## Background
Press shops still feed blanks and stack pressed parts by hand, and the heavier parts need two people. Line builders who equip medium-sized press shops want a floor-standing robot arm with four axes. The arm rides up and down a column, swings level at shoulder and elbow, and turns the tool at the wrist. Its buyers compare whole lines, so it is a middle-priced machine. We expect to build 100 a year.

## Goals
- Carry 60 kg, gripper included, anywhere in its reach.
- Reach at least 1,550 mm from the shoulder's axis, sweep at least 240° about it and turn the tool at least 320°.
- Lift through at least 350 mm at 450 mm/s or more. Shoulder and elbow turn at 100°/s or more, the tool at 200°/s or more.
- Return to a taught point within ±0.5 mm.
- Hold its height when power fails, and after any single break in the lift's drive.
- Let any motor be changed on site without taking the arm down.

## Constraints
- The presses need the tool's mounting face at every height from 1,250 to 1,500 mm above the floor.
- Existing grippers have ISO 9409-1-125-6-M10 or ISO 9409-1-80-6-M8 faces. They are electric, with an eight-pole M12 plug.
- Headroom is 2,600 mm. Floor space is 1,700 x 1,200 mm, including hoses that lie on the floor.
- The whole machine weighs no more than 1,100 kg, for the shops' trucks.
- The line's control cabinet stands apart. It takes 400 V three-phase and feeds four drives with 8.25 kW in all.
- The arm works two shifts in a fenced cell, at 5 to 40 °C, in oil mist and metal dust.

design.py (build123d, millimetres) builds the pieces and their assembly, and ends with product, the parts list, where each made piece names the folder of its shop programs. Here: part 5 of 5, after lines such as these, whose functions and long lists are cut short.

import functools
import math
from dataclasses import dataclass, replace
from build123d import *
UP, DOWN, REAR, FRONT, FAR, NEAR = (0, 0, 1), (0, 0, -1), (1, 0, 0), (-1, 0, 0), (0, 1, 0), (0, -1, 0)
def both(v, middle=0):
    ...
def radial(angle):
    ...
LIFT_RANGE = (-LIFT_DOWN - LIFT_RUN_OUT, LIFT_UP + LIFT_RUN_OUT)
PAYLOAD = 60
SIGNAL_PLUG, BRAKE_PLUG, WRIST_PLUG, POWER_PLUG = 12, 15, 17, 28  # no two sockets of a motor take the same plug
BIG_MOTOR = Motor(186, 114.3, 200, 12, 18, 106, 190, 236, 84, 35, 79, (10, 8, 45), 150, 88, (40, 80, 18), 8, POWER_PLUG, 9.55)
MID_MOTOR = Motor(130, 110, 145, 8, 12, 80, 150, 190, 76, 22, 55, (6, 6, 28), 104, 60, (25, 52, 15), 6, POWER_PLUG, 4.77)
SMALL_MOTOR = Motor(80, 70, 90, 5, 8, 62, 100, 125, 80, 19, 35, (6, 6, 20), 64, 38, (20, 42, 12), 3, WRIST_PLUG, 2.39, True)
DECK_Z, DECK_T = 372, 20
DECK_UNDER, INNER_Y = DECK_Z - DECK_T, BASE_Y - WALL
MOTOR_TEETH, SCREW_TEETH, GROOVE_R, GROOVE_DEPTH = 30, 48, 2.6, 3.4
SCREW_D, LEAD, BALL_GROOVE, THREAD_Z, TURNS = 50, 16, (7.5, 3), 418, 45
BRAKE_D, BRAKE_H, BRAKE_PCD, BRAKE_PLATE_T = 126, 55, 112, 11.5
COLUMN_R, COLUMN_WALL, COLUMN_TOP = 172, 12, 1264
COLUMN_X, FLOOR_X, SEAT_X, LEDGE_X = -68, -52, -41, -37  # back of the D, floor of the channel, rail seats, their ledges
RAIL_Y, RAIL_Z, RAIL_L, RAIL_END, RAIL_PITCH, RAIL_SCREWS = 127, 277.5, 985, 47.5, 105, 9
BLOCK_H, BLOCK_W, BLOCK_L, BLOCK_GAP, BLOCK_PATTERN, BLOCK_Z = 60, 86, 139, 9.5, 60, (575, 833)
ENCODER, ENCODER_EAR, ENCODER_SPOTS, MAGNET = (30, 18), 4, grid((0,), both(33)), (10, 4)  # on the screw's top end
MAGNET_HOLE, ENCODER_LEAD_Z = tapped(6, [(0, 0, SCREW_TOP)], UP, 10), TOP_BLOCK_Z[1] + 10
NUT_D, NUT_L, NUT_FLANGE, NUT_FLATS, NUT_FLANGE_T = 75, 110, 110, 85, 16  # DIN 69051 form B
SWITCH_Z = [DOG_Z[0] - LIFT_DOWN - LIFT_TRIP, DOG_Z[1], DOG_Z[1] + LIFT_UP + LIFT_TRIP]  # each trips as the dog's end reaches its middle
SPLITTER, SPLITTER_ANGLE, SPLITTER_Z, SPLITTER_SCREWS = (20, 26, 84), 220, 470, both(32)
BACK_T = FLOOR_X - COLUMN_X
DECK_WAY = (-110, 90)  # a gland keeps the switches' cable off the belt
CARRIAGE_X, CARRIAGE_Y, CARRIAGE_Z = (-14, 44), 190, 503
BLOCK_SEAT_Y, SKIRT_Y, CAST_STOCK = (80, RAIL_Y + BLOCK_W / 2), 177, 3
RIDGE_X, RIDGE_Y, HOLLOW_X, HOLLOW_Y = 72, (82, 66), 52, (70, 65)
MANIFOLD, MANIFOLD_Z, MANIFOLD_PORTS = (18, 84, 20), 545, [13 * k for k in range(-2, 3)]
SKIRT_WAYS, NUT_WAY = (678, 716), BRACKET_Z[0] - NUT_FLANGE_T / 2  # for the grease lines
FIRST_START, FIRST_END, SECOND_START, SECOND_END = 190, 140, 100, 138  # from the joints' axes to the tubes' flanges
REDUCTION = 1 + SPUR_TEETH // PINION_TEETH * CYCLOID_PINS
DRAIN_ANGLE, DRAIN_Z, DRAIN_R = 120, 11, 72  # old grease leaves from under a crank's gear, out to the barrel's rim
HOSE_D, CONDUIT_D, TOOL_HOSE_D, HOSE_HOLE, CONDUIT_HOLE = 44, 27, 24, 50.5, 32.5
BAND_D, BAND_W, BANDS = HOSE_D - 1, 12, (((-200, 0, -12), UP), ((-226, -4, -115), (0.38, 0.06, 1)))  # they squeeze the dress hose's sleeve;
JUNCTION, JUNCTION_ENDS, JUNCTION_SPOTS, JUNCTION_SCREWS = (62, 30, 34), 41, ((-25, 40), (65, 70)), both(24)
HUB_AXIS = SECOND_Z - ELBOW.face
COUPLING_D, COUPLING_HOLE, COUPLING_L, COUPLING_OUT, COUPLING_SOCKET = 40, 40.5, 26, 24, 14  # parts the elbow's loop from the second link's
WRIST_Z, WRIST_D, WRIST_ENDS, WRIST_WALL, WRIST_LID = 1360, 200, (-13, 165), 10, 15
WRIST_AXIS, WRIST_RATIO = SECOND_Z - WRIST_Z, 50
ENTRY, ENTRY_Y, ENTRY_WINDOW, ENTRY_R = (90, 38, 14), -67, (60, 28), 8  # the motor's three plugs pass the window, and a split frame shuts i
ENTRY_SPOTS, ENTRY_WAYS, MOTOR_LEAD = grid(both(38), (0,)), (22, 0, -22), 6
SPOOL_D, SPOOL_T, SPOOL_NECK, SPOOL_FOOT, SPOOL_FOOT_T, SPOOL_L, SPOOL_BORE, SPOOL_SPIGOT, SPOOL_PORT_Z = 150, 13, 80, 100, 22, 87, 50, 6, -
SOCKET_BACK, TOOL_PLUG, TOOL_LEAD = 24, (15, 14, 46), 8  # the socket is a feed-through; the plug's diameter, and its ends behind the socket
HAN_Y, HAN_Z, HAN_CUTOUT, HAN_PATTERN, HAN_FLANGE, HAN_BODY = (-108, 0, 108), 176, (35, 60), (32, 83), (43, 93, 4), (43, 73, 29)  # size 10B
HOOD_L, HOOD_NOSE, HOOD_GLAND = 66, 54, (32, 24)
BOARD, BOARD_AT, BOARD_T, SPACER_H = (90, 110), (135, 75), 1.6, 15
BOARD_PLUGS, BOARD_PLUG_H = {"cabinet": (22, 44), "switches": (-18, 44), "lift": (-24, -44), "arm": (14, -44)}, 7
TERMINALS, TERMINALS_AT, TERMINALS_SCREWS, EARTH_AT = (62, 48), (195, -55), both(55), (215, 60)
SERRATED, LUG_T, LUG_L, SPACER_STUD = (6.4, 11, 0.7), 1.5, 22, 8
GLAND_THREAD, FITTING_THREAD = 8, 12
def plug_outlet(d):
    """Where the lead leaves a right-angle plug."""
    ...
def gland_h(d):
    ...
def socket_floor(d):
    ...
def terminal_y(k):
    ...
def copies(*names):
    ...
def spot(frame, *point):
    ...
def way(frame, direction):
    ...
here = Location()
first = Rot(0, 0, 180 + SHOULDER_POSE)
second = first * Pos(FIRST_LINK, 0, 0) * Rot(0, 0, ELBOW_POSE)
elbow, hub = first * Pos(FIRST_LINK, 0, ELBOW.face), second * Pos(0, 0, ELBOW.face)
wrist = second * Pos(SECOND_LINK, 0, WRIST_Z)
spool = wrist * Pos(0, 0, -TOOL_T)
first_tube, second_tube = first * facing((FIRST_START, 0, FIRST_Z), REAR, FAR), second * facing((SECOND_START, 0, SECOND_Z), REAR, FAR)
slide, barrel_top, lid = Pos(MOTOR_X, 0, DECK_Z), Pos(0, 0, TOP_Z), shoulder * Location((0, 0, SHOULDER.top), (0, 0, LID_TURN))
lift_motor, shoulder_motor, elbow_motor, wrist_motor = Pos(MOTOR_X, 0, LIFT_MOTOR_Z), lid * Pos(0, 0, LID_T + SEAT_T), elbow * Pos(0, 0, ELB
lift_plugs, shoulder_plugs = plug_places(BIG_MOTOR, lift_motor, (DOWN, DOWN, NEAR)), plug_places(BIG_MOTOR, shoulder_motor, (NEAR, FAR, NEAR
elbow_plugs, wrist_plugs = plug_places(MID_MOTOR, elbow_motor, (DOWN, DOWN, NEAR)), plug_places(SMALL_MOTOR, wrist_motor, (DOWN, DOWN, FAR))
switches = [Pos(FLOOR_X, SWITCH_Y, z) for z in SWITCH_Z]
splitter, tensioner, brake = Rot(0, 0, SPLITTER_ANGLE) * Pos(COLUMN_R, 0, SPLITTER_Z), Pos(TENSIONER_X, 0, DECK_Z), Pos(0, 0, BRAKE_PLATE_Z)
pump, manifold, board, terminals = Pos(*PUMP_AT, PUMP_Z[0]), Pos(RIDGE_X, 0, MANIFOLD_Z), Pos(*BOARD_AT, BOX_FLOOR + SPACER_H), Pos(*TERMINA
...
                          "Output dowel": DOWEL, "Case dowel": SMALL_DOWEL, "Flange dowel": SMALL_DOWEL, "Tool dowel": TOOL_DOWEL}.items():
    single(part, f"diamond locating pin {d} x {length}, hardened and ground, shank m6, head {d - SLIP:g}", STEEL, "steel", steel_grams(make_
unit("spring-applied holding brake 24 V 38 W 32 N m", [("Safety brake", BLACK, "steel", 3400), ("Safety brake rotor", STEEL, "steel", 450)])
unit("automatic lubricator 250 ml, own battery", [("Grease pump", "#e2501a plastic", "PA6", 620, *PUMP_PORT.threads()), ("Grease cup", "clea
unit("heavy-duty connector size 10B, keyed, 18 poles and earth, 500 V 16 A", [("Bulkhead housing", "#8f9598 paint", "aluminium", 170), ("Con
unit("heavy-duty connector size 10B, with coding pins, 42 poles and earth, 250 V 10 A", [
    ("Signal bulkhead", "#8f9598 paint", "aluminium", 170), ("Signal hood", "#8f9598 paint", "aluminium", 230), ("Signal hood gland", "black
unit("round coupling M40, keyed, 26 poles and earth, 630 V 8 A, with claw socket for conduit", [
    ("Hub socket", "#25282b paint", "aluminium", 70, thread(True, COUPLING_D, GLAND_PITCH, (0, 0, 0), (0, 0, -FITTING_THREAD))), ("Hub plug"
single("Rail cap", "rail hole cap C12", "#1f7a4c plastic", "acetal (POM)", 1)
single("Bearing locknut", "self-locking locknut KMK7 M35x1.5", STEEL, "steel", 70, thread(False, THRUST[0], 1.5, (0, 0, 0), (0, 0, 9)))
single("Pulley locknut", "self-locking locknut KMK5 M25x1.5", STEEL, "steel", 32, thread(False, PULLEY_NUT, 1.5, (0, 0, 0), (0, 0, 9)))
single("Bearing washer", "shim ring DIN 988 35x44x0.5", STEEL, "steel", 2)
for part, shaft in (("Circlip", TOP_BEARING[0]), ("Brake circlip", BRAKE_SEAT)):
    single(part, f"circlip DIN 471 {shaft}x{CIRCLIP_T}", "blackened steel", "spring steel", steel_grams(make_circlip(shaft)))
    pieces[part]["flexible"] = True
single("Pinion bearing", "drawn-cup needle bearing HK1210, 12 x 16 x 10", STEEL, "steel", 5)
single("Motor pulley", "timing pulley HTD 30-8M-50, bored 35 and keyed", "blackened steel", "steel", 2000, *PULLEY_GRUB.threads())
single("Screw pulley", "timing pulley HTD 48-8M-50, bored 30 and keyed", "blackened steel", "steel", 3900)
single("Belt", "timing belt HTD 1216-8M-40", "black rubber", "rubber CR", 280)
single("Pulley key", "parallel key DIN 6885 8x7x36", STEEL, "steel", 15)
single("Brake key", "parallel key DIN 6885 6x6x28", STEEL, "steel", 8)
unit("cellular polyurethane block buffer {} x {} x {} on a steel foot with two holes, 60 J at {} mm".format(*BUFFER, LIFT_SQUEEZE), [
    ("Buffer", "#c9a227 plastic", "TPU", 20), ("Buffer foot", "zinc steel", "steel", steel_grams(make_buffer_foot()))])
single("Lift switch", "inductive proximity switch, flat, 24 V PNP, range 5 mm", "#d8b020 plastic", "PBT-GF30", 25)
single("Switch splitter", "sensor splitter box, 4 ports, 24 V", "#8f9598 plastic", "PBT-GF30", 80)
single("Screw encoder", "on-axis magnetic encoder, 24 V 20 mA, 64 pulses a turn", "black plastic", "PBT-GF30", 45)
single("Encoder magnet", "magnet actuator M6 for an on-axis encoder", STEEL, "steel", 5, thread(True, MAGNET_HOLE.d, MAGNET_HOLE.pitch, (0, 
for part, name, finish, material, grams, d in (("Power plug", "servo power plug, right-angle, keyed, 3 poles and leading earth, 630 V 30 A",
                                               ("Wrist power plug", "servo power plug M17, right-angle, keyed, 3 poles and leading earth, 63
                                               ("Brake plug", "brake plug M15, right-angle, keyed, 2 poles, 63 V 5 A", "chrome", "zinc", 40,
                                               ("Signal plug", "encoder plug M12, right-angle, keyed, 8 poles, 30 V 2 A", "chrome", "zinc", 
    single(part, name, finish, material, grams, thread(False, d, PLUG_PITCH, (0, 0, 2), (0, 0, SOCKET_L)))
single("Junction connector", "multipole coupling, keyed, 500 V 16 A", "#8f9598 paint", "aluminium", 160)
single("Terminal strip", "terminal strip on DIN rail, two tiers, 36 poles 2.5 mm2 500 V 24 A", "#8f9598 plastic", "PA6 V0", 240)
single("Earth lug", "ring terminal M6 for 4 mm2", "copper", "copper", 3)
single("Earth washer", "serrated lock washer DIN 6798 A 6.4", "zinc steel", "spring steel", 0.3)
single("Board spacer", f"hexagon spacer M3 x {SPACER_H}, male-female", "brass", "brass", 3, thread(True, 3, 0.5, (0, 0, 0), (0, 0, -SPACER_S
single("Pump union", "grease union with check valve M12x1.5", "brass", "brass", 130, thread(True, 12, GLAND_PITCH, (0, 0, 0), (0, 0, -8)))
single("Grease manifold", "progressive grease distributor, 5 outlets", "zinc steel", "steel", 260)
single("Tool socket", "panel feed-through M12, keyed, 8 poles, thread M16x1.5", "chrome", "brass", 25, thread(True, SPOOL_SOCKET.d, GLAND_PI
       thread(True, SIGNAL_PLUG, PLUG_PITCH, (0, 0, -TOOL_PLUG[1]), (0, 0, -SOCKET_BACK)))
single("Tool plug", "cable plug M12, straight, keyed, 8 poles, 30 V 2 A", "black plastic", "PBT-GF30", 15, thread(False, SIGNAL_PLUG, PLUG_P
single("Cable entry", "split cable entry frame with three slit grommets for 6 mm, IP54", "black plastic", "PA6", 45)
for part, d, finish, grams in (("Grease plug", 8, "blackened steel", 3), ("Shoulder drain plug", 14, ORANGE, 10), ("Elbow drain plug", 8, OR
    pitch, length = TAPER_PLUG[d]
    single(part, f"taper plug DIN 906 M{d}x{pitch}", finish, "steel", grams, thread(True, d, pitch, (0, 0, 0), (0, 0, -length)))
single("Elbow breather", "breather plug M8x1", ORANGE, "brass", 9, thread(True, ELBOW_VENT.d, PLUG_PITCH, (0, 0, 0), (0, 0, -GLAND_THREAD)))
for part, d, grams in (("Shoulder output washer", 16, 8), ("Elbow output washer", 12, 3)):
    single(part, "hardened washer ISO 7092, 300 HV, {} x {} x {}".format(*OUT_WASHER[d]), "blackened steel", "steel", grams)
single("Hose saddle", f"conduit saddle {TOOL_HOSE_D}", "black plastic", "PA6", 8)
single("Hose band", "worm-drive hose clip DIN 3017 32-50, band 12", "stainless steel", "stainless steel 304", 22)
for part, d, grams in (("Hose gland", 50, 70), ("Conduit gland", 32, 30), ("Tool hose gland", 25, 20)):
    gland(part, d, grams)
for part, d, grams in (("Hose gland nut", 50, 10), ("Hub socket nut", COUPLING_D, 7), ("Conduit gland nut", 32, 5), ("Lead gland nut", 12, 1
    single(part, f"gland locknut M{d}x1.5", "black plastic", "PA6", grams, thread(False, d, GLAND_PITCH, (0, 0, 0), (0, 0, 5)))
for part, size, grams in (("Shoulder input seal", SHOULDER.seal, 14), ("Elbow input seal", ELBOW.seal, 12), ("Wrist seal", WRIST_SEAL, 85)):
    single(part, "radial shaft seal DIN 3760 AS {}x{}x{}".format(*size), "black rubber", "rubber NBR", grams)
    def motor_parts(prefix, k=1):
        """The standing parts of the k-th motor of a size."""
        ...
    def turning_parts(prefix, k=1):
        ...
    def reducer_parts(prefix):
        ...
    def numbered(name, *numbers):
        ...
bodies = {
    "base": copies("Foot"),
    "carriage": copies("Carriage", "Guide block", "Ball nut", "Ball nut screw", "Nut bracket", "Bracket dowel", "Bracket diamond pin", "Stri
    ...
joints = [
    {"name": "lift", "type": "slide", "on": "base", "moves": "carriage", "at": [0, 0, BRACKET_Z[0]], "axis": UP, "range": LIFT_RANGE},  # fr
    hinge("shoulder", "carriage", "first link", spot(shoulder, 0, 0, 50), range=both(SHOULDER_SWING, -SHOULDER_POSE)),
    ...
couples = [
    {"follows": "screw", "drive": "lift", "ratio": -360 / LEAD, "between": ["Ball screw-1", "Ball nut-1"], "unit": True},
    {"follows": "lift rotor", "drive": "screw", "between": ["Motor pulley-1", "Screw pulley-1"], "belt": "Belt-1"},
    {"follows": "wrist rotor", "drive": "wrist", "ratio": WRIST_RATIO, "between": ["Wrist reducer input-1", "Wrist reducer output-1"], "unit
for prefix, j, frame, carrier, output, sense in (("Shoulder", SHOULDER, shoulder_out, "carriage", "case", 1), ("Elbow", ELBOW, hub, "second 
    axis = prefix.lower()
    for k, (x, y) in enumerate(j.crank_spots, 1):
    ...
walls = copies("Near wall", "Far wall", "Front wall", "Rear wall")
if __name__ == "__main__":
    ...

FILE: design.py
    joins = [*([w, plate, "weld"] for w in walls for plate in ("Foot-1", "Deck-1")), ["Front wall-1", "Near wall-1", "weld"], ["Front wall-1", "Far wall-1", "weld"],
             ["Rear wall-1", "Near wall-1", "weld"], ["Rear wall-2", "Far wall-1", "weld"], ["Barrel shell-1", "Barrel collar-1", "weld"], ["Barrel shell-1", "Barrel crown-1", "weld"],
             *([pin, "Deck-1", "press"] for pin in copies("Column dowel", "Column diamond pin")), *([cap, f"Rail-{k // RAIL_SCREWS + 1}", "press"] for k, cap in enumerate(copies("Rail cap"))),
             *([f"Tube dowel-{k}", f"{tube} tube-1", "press"] for k, tube in enumerate(("First", "First", "Second", "Second"), 1)), ["Tool dowel-1", "Tool flange-1", "press"],
             ["Shoulder input seal-1", "Shoulder housing-1", "press"], ["Elbow input seal-1", "Elbow housing-1", "press"], ["Wrist seal-1", "Wrist housing-1", "press"],
             *([inner, "Ball screw-1", "press"] for inner in copies("Thrust bearing inner ring", "Top bearing inner ring")), ["Pulley key-1", "Ball screw-1", "press"], ["Brake key-1", "Ball screw-1", "press"],
             ["Circlip-1", "Ball screw-1", "snap"], ["Brake circlip-1", "Ball screw-1", "snap"], *([pin, "Carriage-1", "press"] for pin in copies("Collar dowel", "Collar diamond pin")),
             ["Box tray-1", "Connector box-1", "weld"], ["Box rim-1", "Connector box-1", "weld"], ["Box rim-1", "Box tray-1", "weld"],
             *([*pair, "glue"] for pair in zip(copies("Buffer"), copies("Buffer foot"))),  # a buffer comes bonded to its foot
             *([pin, "Column-1", "press"] for pin in copies("Channel dowel", "Channel diamond pin", "Brake plate dowel", "Brake plate diamond pin")),
             *([pin, "Nut bracket-1", "press"] for pin in copies("Bracket dowel", "Bracket diamond pin")),
             *([f"{name}-{k}", f"{home}-1", "press"] for name in ("Output dowel", "Pinion bearing") for k, home in enumerate(("Barrel top", "Elbow hub"), 1)),
             ["Case dowel-1", "Shoulder housing-1", "press"], ["Case dowel-2", "Elbow housing-1", "press"], ["Crown dowel-1", "Barrel crown-1", "press"], ["Flange dowel-1", "Tool flange-1", "press"]]

    def step(names, side=None, travel=None, frame=here):
        names = copies(*([names] if isinstance(names, str) else names)) if names[0] != "@" else [names]
        return {"put": names} | ({"from": way(frame, side), "travel": travel} if side else {})

    def group(name, *steps):
        return {"group": name, "steps": list(steps)}

    def each(name, numbers, side, travel, frame=here):
        return step(numbered(name, *numbers), side, travel, frame)

    def pocket_steps(name, end, frame, run):
        """A flange's screws, four to a pocket: they are laid in from the side, then run in along the tube."""
        return [{"put": numbered(name, *range(16 * end + 4 * k + 1, 16 * end + 4 * k + 5)), "path": [way(frame, (0, 0, -run if end else run)), way(frame, Vector(radial(90 * k)) * 50)]} for k in range(4)]

    def reducer_steps(prefix):
        stretched = {"put": [f"{prefix} case O-ring-1"], "in_place": "opened"}  # it is stretched over the case into its groove
        return [group(f"{prefix.lower()} reducer", step(reducer_parts(prefix)), stretched), step(f"@{prefix.lower()} reducer", DOWN, 90)]

    def buffer_steps(k, out):
        return [step([f"Buffer-{k}", f"Buffer foot-{k}"], out, 20), each("Buffer screw", (2 * k - 1, 2 * k), out, 60)]

    def earth_steps(k, out, *path):
        """The k-th earth point, on a stud that comes through its sheet from outside."""
        return [each("Earth stud", (k - 1,), out, 20), *({"put": [copy], "path": list(path)} for copy in (f"Earth washer-{k}", f"Earth lug-{k}", f"Earth nut-{k - 1}"))]

    # A washer goes in on its screw, and the draw nut is held by a spanner until its screw is in
    # To change the lift motor, the belt or the safety brake, the carriage is first let down on its lower buffers, which carry it.
    order = [
        step("Floor plate"),
        group("lift",
              step("Foot"), step("Near wall", UP, 30), step("Far wall", UP, 30), step("Front wall", FRONT, 30), step("Rear wall", REAR, 30), step("Deck", UP, 40),
              step(["Column dowel", "Column diamond pin"], UP, 40), each("Lead gland", (3,), DOWN, 20),
              group("column",
                    step("Column"), step(["Channel dowel", "Channel diamond pin"], REAR, 30), step(["Brake plate dowel", "Brake plate diamond pin"], DOWN, 25),
                    step("Lift switch", REAR, 40), step("Switch screw", REAR, 30), step("Switch splitter", REAR, 30, splitter), step("Splitter screw", REAR, 40, splitter),
                    step("Rail", REAR, 60), step("Rail screw", REAR, 80), step("Rail cap", REAR, 20), each("Guide block", (1, 3), UP, 790), each("Guide block", (2, 4), UP, 530),
                    step("Stop block", REAR, 60), step("Stop screw", REAR, 80), *buffer_steps(1, UP), *buffer_steps(2, UP), *buffer_steps(3, DOWN), *buffer_steps(4, DOWN),
                    group("spindle",
                          step(["Ball screw", "Ball nut"]), step("Nut bracket", UP, 560), step("Ball nut screw", DOWN, 40), step(["Bracket dowel", "Bracket diamond pin"], REAR, 30), step("Striker", UP, 440), step("Striker screw", UP, 40),
                          step("Thrust block", DOWN, 230), step(["Thrust bearing outer ring-2", "Thrust bearing inner ring-2"], DOWN, 200), step(["Thrust bearing outer ring-1", "Thrust bearing inner ring-1"], DOWN, 190),
                          step("Bearing washer", DOWN, 170), step("Bearing locknut", DOWN, 170), step("Thrust cap", DOWN, 170), step("Thrust cap screw", DOWN, 40),
                          step("Pulley key", REAR, 20), step("Screw pulley", DOWN, 130), step("Pulley locknut", DOWN, 80), step("Brake key", REAR, 20),
                          step(["Top bearing outer ring", "Top bearing inner ring"], UP, 30), step("Circlip", UP, 15), step("Top block", UP, 45),
                          step("Encoder magnet", UP, 15), step("Screw encoder", UP, 15), step("Encoder screw", UP, 20)),
                    step("@spindle", REAR, 150), step("Thrust block screw", REAR, 110), step("Top block screw", REAR, 110)),
              step("@column", UP, 200), step("Column screw", DOWN, 380),
              group("lift motor",
                    step([*motor_parts("Large"), *turning_parts("Large")]), step("Motor plate", DOWN, 100), step("Lift motor screw", UP, 200), step("Motor pulley", DOWN, 80), step("Pulley set screw", FRONT, 20)),
              step("@lift motor", UP, 130),
              {"put": ["Belt-1"], "in_place": "wound"},  # it is endless, and is slipped over both pulleys from below with the motor slid back
              step("Brake plate", DOWN, 80), step("Brake plate screw", DOWN, 40), step(["Safety brake", "Safety brake rotor"], DOWN, 60), step("Brake screw", DOWN, 80), step("Brake circlip", DOWN, 20),
              step("Clamp bar", UP, 40), step("Clamp bar screw", UP, 60), step("Tensioner", UP, 30), step("Tensioner screw", UP, 50),
              step("Draw nut", UP, 30), step("Draw screw", FRONT, 60),
              {"put": ["Belt guard-1"], "path": [[-20, 0, 0], [0, 0, -330]]}, each("Guard screw", range(1, 5), DOWN, 20),
              step("Pulley guard", REAR, 150), each("Guard screw", (5, 6), NEAR, 20), each("Guard screw", (7, 8), FAR, 20),
              {"put": ["Conduit gland-2"], "path": [[0, 0, -150], [120, 0, 0], [0, -250, 0]]}, step(["Power plug-1", "Brake plug-1", "Signal plug-1"], FRONT, 25)),
        step("@lift", UP, 50), step("Foot bolt", UP, 70), step("Chock", UP, 50), step("Chock screw", UP, 70),
        group("box",
              step("Connector box"), step("Box tray", FRONT, 190), step("Box rim", UP, 20),
              *earth_steps(2, REAR, [-50, 0, 0], [0, 20, 0], [0, 0, 60]), *earth_steps(3, REAR, [-50, 0, 0], [0, -20, 0], [0, 0, 60]),
              step(["Bulkhead housing", "Connector hood", "Hood gland", "Signal bulkhead", "Signal hood", "Signal hood gland"], REAR, 40), step("Bulkhead screw", REAR, 20), step("Bulkhead nut", FRONT, 15),
              step(["Hose gland-1", "Conduit gland-1"], NEAR, 25), step(["Hose gland nut-1", "Conduit gland nut-1"], FAR, 20), each("Lead gland", (1, 2), FAR, 20), step("Lead gland nut", NEAR, 15)),
        each("Earth washer", (5,), UP, 10), step("@box", UP, 30), step("Box screw", UP, 210), each("Earth washer", (1,), UP, 200), each("Earth lug", (1,), UP, 200), step("Earth screw", UP, 210),
        step("Board spacer", UP, 200), step("Battery board", UP, 200), step("Board screw", UP, 200), step("Terminal strip", UP, 200), step("Terminal screw", UP, 200),
        step("Box gasket", UP, 20), group("box lid", step("Box lid"), *earth_steps(4, UP, [0, 0, -20])), step("@box lid", UP, 30), step("Box lid screw", UP, 20),
        step("Carriage", REAR, 100), step("Block screw", REAR, 40), step("Bracket screw", REAR, 40), step(["Collar dowel", "Collar diamond pin"], UP, 25), step("Rating plate", REAR, 10), step("Rating plate screw", REAR, 15),
        step(["Grease pump", "Grease cup", "Grease pouch", "Pump panel"], REAR, 200), step("Pump screw", REAR, 30), step("Pump union", DOWN, 20), step("Grease manifold", REAR, 20), step("Manifold screw", REAR, 35),
        group("barrel",
              step("Barrel collar"), step("Barrel shell", UP, 220), step("Barrel crown", UP, 20), step("Crown dowel", UP, 30),
              group("shoulder",
                    step("Shoulder housing"), step("Shoulder input seal", DOWN, 100), each("Case dowel", (1,), DOWN, 40), *reducer_steps("Shoulder"), step("Shoulder case screw", DOWN, 70),
                    group("barrel top", step("Barrel top"), step(["Shoulder O-ring", "Output dowel-1", "Pinion bearing-1"], UP, 30)), step("@barrel top", DOWN, 30),
                    step("Shoulder output washer", DOWN, 20), step("Shoulder output screw", DOWN, 60), step("Shoulder drain plug", radial(DRAIN_ANGLE), 20), each("Grease plug", (1,), NEAR, 20, first)),
              step("@shoulder", UP, 50), step("Crown screw", DOWN, 720)),
        step("@barrel", UP, 520), step("Collar screw", UP, 40),
        step("Shoulder lid", UP, 20), step("Lid screw", UP, 50), step("Motor seat", UP, 20),
        group("shoulder motor", step([*motor_parts("Large", 2), *turning_parts("Large", 2)]), step("Shoulder pinion", DOWN, 70), step("Shoulder set screw", FRONT, 20)),
        step("@shoulder motor", UP, 290), step("Shoulder motor screw", UP, 200), step("Hose arm", FRONT, 20, lid), step("Hose arm screw", FRONT, 25, lid),
        each("Hose gland", (2,), DOWN, 25), each("Hose gland nut", (2,), UP, 20), step("Hose band", FRONT, 60, lid), step(["Power plug-2", "Brake plug-2", "Signal plug-2"], FRONT, 25, lid),
        group("first tube", step("First tube"), each("Tube dowel", (1,), FRONT, 25, first), each("Tube dowel", (2,), REAR, 25, first)),
        step("@first tube", REAR, 30, first), *pocket_steps("First tube screw", 0, first_tube, 32),
        group("elbow",
              step("Elbow housing"), step("Elbow input seal", DOWN, 100), each("Case dowel", (2,), DOWN, 50), *reducer_steps("Elbow"), step("Elbow case screw", DOWN, 60),
              group("hub", step("Elbow hub"), step(["Elbow O-ring", "Output dowel-2", "Pinion bearing-2"], UP, 30)), step("@hub", DOWN, 30),
              step("Elbow output washer", DOWN, 150), step("Elbow output screw", DOWN, 180), each("Grease plug", (2,), NEAR, 20, first), step(["Air port plug", "Elbow drain plug"], FAR, 20, second), step("Elbow breather", UP, 20),
              group("elbow motor", step([*motor_parts("Elbow"), *turning_parts("Elbow")]), step("Elbow pinion", DOWN, 50), step("Elbow set screw", FRONT, 20, second)),
              step("@elbow motor", UP, 240), step("Elbow motor screw", UP, 160), step(["Power plug-3", "Brake plug-3", "Signal plug-3"], FRONT, 25, first)),
        step("@elbow", REAR, 30, first), *pocket_steps("First tube screw", 1, first_tube, 32),
        step("Canopy post", UP, 20), step("Canopy", UP, 20), step("Canopy screw", UP, 160), step("Junction connector", FAR, 110, first), step("Junction screw", FAR, 20, first),
        group("second tube", step("Second tube"), each("Tube dowel", (3,), FRONT, 25, second), each("Tube dowel", (4,), REAR, 25, second)),
        step("@second tube", REAR, 30, second), *pocket_steps("Second tube screw", 0, second_tube, 42),
        group("wrist",
              step("Wrist housing"), step(["Wrist reducer case", "Wrist reducer output", "Wrist reducer input", "Wrist output bearing"], DOWN, 190), step("Wrist reducer screw", DOWN, 70),
              step("Wrist seal", DOWN, 30), group("tool flange", step("Tool flange"), step("Flange dowel", UP, 30)), step("@tool flange", DOWN, 30),
              step("Tool flange screw", DOWN, 40), step("Tool dowel", DOWN, 25), step("Tool spool", DOWN, 25), step("Spool screw", DOWN, 40),
              step("Tool hose gland", NEAR, 25, second), step("Tool socket", FAR, 20, second), step([*motor_parts("Wrist"), *turning_parts("Wrist")], UP, 50), step("Wrist motor screw", UP, 130),
              step("Hose saddle", UP, 20, saddle), step("Saddle screw", UP, 20, saddle)),
        step("@wrist", REAR, 30, second), *pocket_steps("Second tube screw", 1, second_tube, 42),
        # The second link's loom goes in whole from the hub, with its plugs on: the motor's come up through the wrist's window, the tool's passes the fittings and the tool hose
        step("Cable entry", UP, 20), step("Entry screw", UP, 35), step(["Wrist power plug", "Brake plug-4", "Signal plug-4"], FRONT, 25, wrist_motor), step("Tool plug", NEAR, 110, second),
        group("hub cover", step("Hub cover"), step(["Hub socket", "Hub plug"], DOWN, 35), step("Hub socket nut", UP, 30)), step("@hub cover", DOWN, 50), step("Hub cover screw", DOWN, 20)]

    # Supply, from the controller's cabinet through the three connectors on the box; coding pins keep the middle and the far one apart:
    #   motor power   four drives on 400 V three-phase, 10 kVA, behind a 20 A breaker. Lift and shoulder 6 A (15 A peak) on 4 x 2.5 mm2, elbow 3.5 A (9 A) on 4 x 1.5,
    #                 wrist 1.8 A (4.5 A) on 4 x 0.75; near connector (12 of 18 poles), terminal strip, then the lift conduit or the dress hose.
    #   earth         4 mm2 from the near connector to the foot's own screw and to a stud on the box; a strap joins the box's second stud to the lid's.
    #   encoders      5 V 0.6 A and a serial pair from each drive; middle connector (16 of 42 poles, and 4 shields). The board's fused 3.6 V cell keeps their turns for
    #                 two years off supply. If a count is lost, the lift finds its home switch, and the zero gauge sets shoulder, elbow and wrist.
    #   brakes        24 V, fused at 6 A, an output and a return each: lift and shoulder motor 1 A, elbow 0.7 A, wrist 0.4 A, safety brake 1.6 A; far connector (10 poles),
    #                 terminal strip, 2 x 0.75 mm2.
    #   lift sensors  24 V 0.1 A, fused on the board; three switches, the screw's encoder and the cell's voltage: far connector (7 poles), board, splitter on the column.
    #   tool          24 V 1 A, inputs and outputs on 8 x 0.5 mm2; far connector (8 poles, 25 of 42 in all), terminal strip, then through the hose and the second link to the spool's socket.
    # The stop buttons are on the cabinet and its pendant: two channels take the torque off all drives and the supply off all five brakes. So do the lift's two
    # A hose is drawn as one cable without the leads in it, and so is each bundle of cores in the box
    def on(body, frame, *points):
        """Points of a cable in a frame; a point may be followed by its direction."""
        return [(body, Vector(spot(frame, *p[:3])), Vector(way(frame, p[3])) if len(p) > 3 else None) for p in points]

    def cable(d, *stretches, finish="black rubber"):
        points = [p for stretch in stretches for p in stretch]
        chords = [(b[1] - a[1]).normalized() for a, b in zip(points, points[1:])]
        ways = [p[2] or chords[k - 1] + chords[k] for k, p in enumerate(points)]
        return {"d": d, "finish": finish, "through": [[body, [round(v, 2) for v in at], [round(v, 3) for v in w.normalized()]] for (body, at, _), w in zip(points, ways)]}

    def out_of(body, gland, height, x=0, y=0):
        return on(body, gland, (x, y, height, UP))

    def into(body, gland, height, x=0, y=0):
        return on(body, gland, (x, y, height, DOWN))

    def from_socket(body, fitting, d):
        """A hose, from the floor of a fitting's socket to its mouth."""
        return out_of(body, fitting, socket_floor(d)) + out_of(body, fitting, gland_h(d))

    def to_socket(body, fitting, d):
        return into(body, fitting, gland_h(d)) + into(body, fitting, socket_floor(d))

    def plugged(body, place, d=SIGNAL_PLUG):
        return on(body, place, (*plug_outlet(d), FRONT))

    def on_lug(k, direction=FRONT):
        return on("base", lugs[k], (LUG_L, 0, 3, direction))

    def coupled(k, end, y=0, z=0):
        return on("first link", junctions[k], (end * JUNCTION_ENDS, y, JUNCTION[2] / 2 + z, FRONT))

    def on_board(plug, direction=DOWN):
        return on("base", board, (*BOARD_PLUGS[plug], BOARD_T + BOARD_PLUG_H, direction))

    def on_strip(pole, side, direction=DOWN):
        return on("base", terminals, (side * 13, terminal_y(pole), TERMINALS[1], direction))

    def to_splitter(k):
        return on("base", splitter, *((x, 4.2 * (k - 1.5), 3, REAR) for x in (-COLUMN_WALL - 8, 0)))

    def insert(k, y=0, z=0):
        return into("base", bulkheads[k], -18, y, z)

    base = functools.partial(on, "base", here)
    link, forearm, arm_top = functools.partial(on, "first link", first), functools.partial(on, "second link", wrist), functools.partial(on, "first link", lid)
    lead_top, neck = gland_h(12), -FITTING_THREAD
    GREY, AMBER, EARTH = "#8f9598 plastic", "#8a5a3c plastic", "#9aa52a plastic"
    cables = [
        # from the cabinet
        *(cable(26, base((x, y, 13, FRONT), (x - 105, y, 92, (-1, 0, 2))), into("base", b, HAN_BODY[2] + HOOD_L + HOOD_GLAND[1])) for b, y, x in zip(bulkheads, HAN_Y, (575, 580, 595))),
        # in the box
        cable(9, insert(0, 0, 12), base((205, -102, 173)), on_strip(2, 1)),
        cable(9, on_strip(2, -1, UP), base((176, -105, 165)), out_of("base", box_hose, neck)),
        cable(8, on_strip(6, -1, UP), base((156, -72, 149), (118, -107, 136)), out_of("base", box_conduit, neck)),
        cable(4, insert(0, 0, -20), base((211, -69, 150), (228, 20, 122), (216, 111, 96)), on_lug(0), finish=EARTH),
        cable(4, insert(0, -10, -4), base((218, -127, 175), (225, -146, 189)), on_lug(1), finish=EARTH),
        cable(4, on_lug(2, REAR), base((222, 138, 200), (170, 120, 200), (150, 90, 228)), on_lug(3), finish=EARTH),
        cable(8, insert(1, 0, 14), base((177, -35, 205), (169, -107, 207)), out_of("base", box_hose, neck, 0, 10)),
        cable(6, insert(1, 0, -14), base((150, -15, 160), (112, -90, 135)), out_of("base", box_conduit, neck, 0, 8)),
        cable(6, insert(2, 0, 14), base((200, 70, 185), (206, 10, 160)), on_strip(15, 1)),
        cable(7, on_strip(15, -1, UP), base((184, -50, 180), (186, -110, 192)), out_of("base", box_hose, neck, 0, -10)),
        cable(5, insert(2, 0, -14), base((175, 114, 145)), on_board("cabinet")),
        cable(4, on_board("lift", UP), base((108, -10, 122), (108, -100, 115)), out_of("base", box_conduit, neck, 0, -8)),
        cable(4, on_board("arm", UP), base((152, 0, 170), (162, -100, 196)), out_of("base", box_hose, neck, -10, 0)),
        cable(5, on_strip(13, -1, UP), base((160, -45, 172), (128, -105, 142)), out_of("base", box_conduit, neck, 8, 0)),
        # safety brake and lift switches
        cable(5, on_strip(17, -1, UP), base((160, 30, 185), (142, 110, 213)), out_of("base", box_leads[1], neck), out_of("base", box_leads[1], lead_top),
              base((95, 245, 218), (20, 180, 225), (0, BRAKE_D / 2, 228, NEAR))),
        cable(6, on_board("switches", UP), base((110, 120, 170)), out_of("base", box_leads[0], neck), out_of("base", box_leads[0], lead_top),
              base((75, 220, 170), (20, 150, 100), (-50, 66, 84), (-105, 66, 140), (*DECK_WAY, DECK_UNDER - lead_top - 4, UP), (*DECK_WAY, DECK_Z + 10, UP), (-105, 0, SPLITTER_Z - 15)),
              on("base", splitter, (-COLUMN_WALL - 8, 0, -5, REAR), (0, 0, -5, REAR))),
        *(cable(4, on("base", s, (0, 0, 0, FRONT), (-BACK_T - 4, 0, 0, FRONT)), base((-100 - 8 * k, 25, SWITCH_Z[k] - drop), (-100 - 8 * k, -30, SPLITTER_Z + 60)), to_splitter(k))
          for k, (s, drop) in enumerate(zip(switches, (0, 45, 45)))),
        cable(4, base((-ENCODER[0] / 2, 0, ENCODER_LEAD_Z, FRONT), (COLUMN_X - 4, 0, ENCODER_LEAD_Z, FRONT), (-112, -3, ENCODER_LEAD_Z - 50, DOWN), (-124, -30, SPLITTER_Z + 60)), to_splitter(3)),
        # lift motor
        cable(CONDUIT_D, from_socket("base", box_conduit, 32), base((45, -334, 41), (-137, -319, 48), (-324, -290, 64), (-456, -241, 120), (-524, -179, 157), (-580, -92, 215)), to_socket("base", deck_gland, 32)),
        cable(11, out_of("base", deck_leads, 0, 2, 3), out_of("base", deck_leads, 20, 2, 3), plugged("base", lift_plugs[0], POWER_PLUG)),
        cable(6, out_of("base", deck_leads, 0, -8, 3), out_of("base", deck_leads, 40, -8, 3), base((-590, -10, 462)), plugged("base", lift_plugs[1], BRAKE_PLUG)),
        cable(6, out_of("base", deck_leads, 0, 0, -8), out_of("base", deck_leads, 40, 0, -8), base((-578, -68, 520), (-545, -62, 595)), plugged("base", lift_plugs[2])),
        # the dress hose; its loop on the floor is the slack for lift and shoulder. It hangs free between its two fittings
        cable(HOSE_D, from_socket("base", box_hose, 50),
              base((284, -484, 82), (259, -565, 46), (111, -692, 26), (-69, -656, 28), (-126, -516, 32), (-35, -377, 54), (114, -332, 121), (214, -312, 219), (276, -257, 399), (284, -159, 694)),
              on("carriage", here, (273, -59, 1106)), arm_top((-266, -11, -249), *((*at, along) for at, along in BANDS[::-1])), to_socket("first link", arm_hose, 50)),
        # shoulder motor
        cable(11, out_of("first link", arm_leads, 0, 8, 4), arm_top((-169, -12, 116, (9, -6, 2)), (-71, -163, 103, (0, -4, 6))), plugged("first link", shoulder_plugs[0], POWER_PLUG)),
        cable(6, out_of("first link", arm_leads, 0, 0, 15), arm_top((-185, 45, 160), (-145, 80, 203)), plugged("first link", shoulder_plugs[1], BRAKE_PLUG)),
        cable(6, out_of("first link", arm_leads, 0, -12, 10), arm_top((-215, -10, 190), (-160, -55, 258), (-90, -58, 264)), plugged("first link", shoulder_plugs[2])),
        # round the shoulder motor to the couplings under the canopy
        cable(14, out_of("first link", arm_leads, 0, 9, -9), arm_top((-171, -47, 140), (-88, -113, 117), (40, -135, 78)), link((212, -60, 1749)), coupled(0, 1)),
        cable(14, out_of("first link", arm_leads, 0, -6, -11), arm_top((-179, -55, 151), (-98, -126, 133), (44, -141, 99)), link((213, -58, 1779)), coupled(1, 1)),
        # elbow motor
        cable(10, coupled(1, -1, 0, 3), link((507, -25, 1766), (556, -1, 1707), (595, -2, 1714)), plugged("first link", elbow_plugs[0], POWER_PLUG)),
        cable(6, coupled(1, -1, -7, 5), link((545, 0, 1775), (592, 17, 1765)), plugged("first link", elbow_plugs[1], BRAKE_PLUG)),
        cable(6, coupled(1, -1, 5, -6), link((560, -55, 1810), (615, -62, 1870)), plugged("first link", elbow_plugs[2])),
        # under the elbow into the second link; the loop is the elbow's slack
        cable(CONDUIT_D, coupled(0, -1), link((497, -24, 1735), (566, -60, 1690), (572, -104, 1592), (465, -53, 1448), (439, -23, 1295), (519, -67, 1203), (615, -61, 1196)),
              into("second link", coupling, COUPLING_OUT), into("second link", coupling, COUPLING_OUT - COUPLING_SOCKET)),
        # through the second link to the wrist motor and the tool
        *(cable(MOTOR_LEAD, into("second link", coupling, -COUPLING_L, -6, -y), on("second link", hub, (SECOND_START - 30, y, HUB_AXIS + 12, REAR)),
                forearm((-SECOND_END, y, WRIST_AXIS + 14, REAR), (-88, y - 4, WRIST_AXIS + 18), *turn), out_of("second link", entry, -WRIST_LID, ENTRY_WAYS[k]), out_of("second link", entry, ENTRY[2], ENTRY_WAYS[k]),
                forearm(*above), plugged("second link", wrist_plugs[k], SMALL_MOTOR.sockets[k][1]))
          for k, y, turn, above in ((0, 7, ((-58, -32, 80), (-4, -68, 96)), ()), (1, 0, ((-62, -38, 88), (-22, -64, 108)), ()), (2, -7, ((-64, -44, 104),), ((-50, -65, 240),)))),
        cable(TOOL_LEAD, into("second link", coupling, -COUPLING_L, 5), on("second link", hub, (SECOND_START - 52, 0, HUB_AXIS - 6, REAR)), forearm((-SECOND_END, 0, WRIST_AXIS - 4, REAR)),
              out_of("second link", wrist_exit, -26), out_of("second link", wrist_exit, socket_floor(25))),
        # the tool hose; its loop is the wrist's slack
        cable(TOOL_HOSE_D, from_socket("second link", wrist_exit, 25), forearm((-170, -179, 74), (-254, -113, 115), (-173, 18, 148)), on("second link", saddle, *((0, y, TOOL_HOSE_D / 2, FAR) for y in both(9))),
              forearm((-24, 158, 80), (-75, 156, -13), (-157, 22, -44), (-141, -115, -22), (-49, -143, -46)), to_socket("flange", spool_port, 25)),
        cable(TOOL_LEAD, into("flange", spool_port, socket_floor(25)), out_of("flange", tool_socket, -TOOL_PLUG[2])),
        # grease, from the lubricator to the distributor, the four guide blocks and the nut
        cable(9, on("carriage", pump, (0, 0, -82, DOWN)), on("carriage", manifold, (MANIFOLD[0] / 2, -MANIFOLD[1] / 2, 0, FAR)), finish=GREY),
        *(cable(4, on("carriage", manifold, (MANIFOLD[0] / 2, side * MANIFOLD_PORTS[4 - k], MANIFOLD[2] / 2 + 18, UP)),
                on("carriage", here, (78, side * 65, 625 + 10 * k), (52, side * 140, 636 + 10 * k), (46, side * 192, z - 14 - 10 * k), (18, side * 212, z - 2), (0, side * CARRIAGE_Y, z, (0, -side, 0)),
                   (0, side * (SKIRT_Y - 2), z, (0, -side, 0)), (8, side * RAIL_Y, BLOCK_Z[k] + (0.5 - k) * BLOCK_L, (0, 0, 2 * k - 1))), finish=AMBER) for side in (-1, 1) for k, z in enumerate(SKIRT_WAYS)),
        cable(4, on("carriage", manifold, (MANIFOLD[0] / 2, 0, MANIFOLD[2] / 2 + 18, UP)), on("carriage", here, (92, 0, NUT_WAY - 17), (RIDGE_X, 0, NUT_WAY, FRONT), (NUT_FLATS / 2, 0, NUT_WAY, FRONT)), finish=AMBER)]

    def drive(joint, prefix, k, m, ratio, efficiency, speed, limit=None):
        rated = round(min(m.torque * ratio * efficiency, limit or math.inf))
        return {"joint": joint, "by": [f"{prefix} motor stator-{k}", f"{prefix} motor rotor-{k}"], "rated": rated, "peak": round(2.5 * rated), "speed": speed, "brake": True}

    product = {
        "name": "Four-axis lifting-column robot arm, 60 kg",
        "yearly": 100,
        "pieces": pieces,
        "bodies": bodies,
        "joins": joins,
        "joints": joints,
        "couples": couples,
        "stops": [{"joint": "lift", "at": at, "between": ["Striker-1", buffer]} for at, buffer in zip(LIFT_RANGE, ("Buffer-1", "Buffer-3"))],
        "drives": [drive("lift", "Large", 1, BIG_MOTOR, SCREW_TEETH / MOTOR_TEETH * 2000 * math.pi / LEAD, 0.88, 500), drive("shoulder", "Large", 2, BIG_MOTOR, REDUCTION, 0.8, 148),
                   drive("elbow", "Elbow", 1, MID_MOTOR, REDUCTION, 0.8, 120), drive("wrist", "Wrist", 1, SMALL_MOTOR, WRIST_RATIO, 0.92, 250)],
        "tools": [{"on": "Tool spool-1", "at": spot(spool, 0, 0, -SPOOL_L), "payload_kg": PAYLOAD}],
        "carries": [{"on": ["Tool spool-1"], "newtons": round(9.81 * PAYLOAD)}],
        "cables": cables,
        "order": order,
        "show": [{"move": {"lift": -90}, "seconds": 0.6}, {"move": {"lift": 240}, "seconds": 1}, {"move": {"shoulder": -65, "elbow": -150, "wrist": -170}, "seconds": 1.7},
                 {"move": {"lift": 0}, "seconds": 0.7}, {"move": {"lift": 240}, "seconds": 0.7}, {"move": {"shoulder": 0, "elbow": 0, "wrist": 0, "lift": 0}, "seconds": 1.7}],
        "stands": False,
        "mounted": ["Floor plate-1"],  # on four M20 anchors, inside a fenced cell
        "spec": {"grams": 807000, "volts": 400, "watts": 8250,
                 "mates": [["Tool flange-1", "PCD 125"], ["Tool spool-1", "PCD 80"]]}}
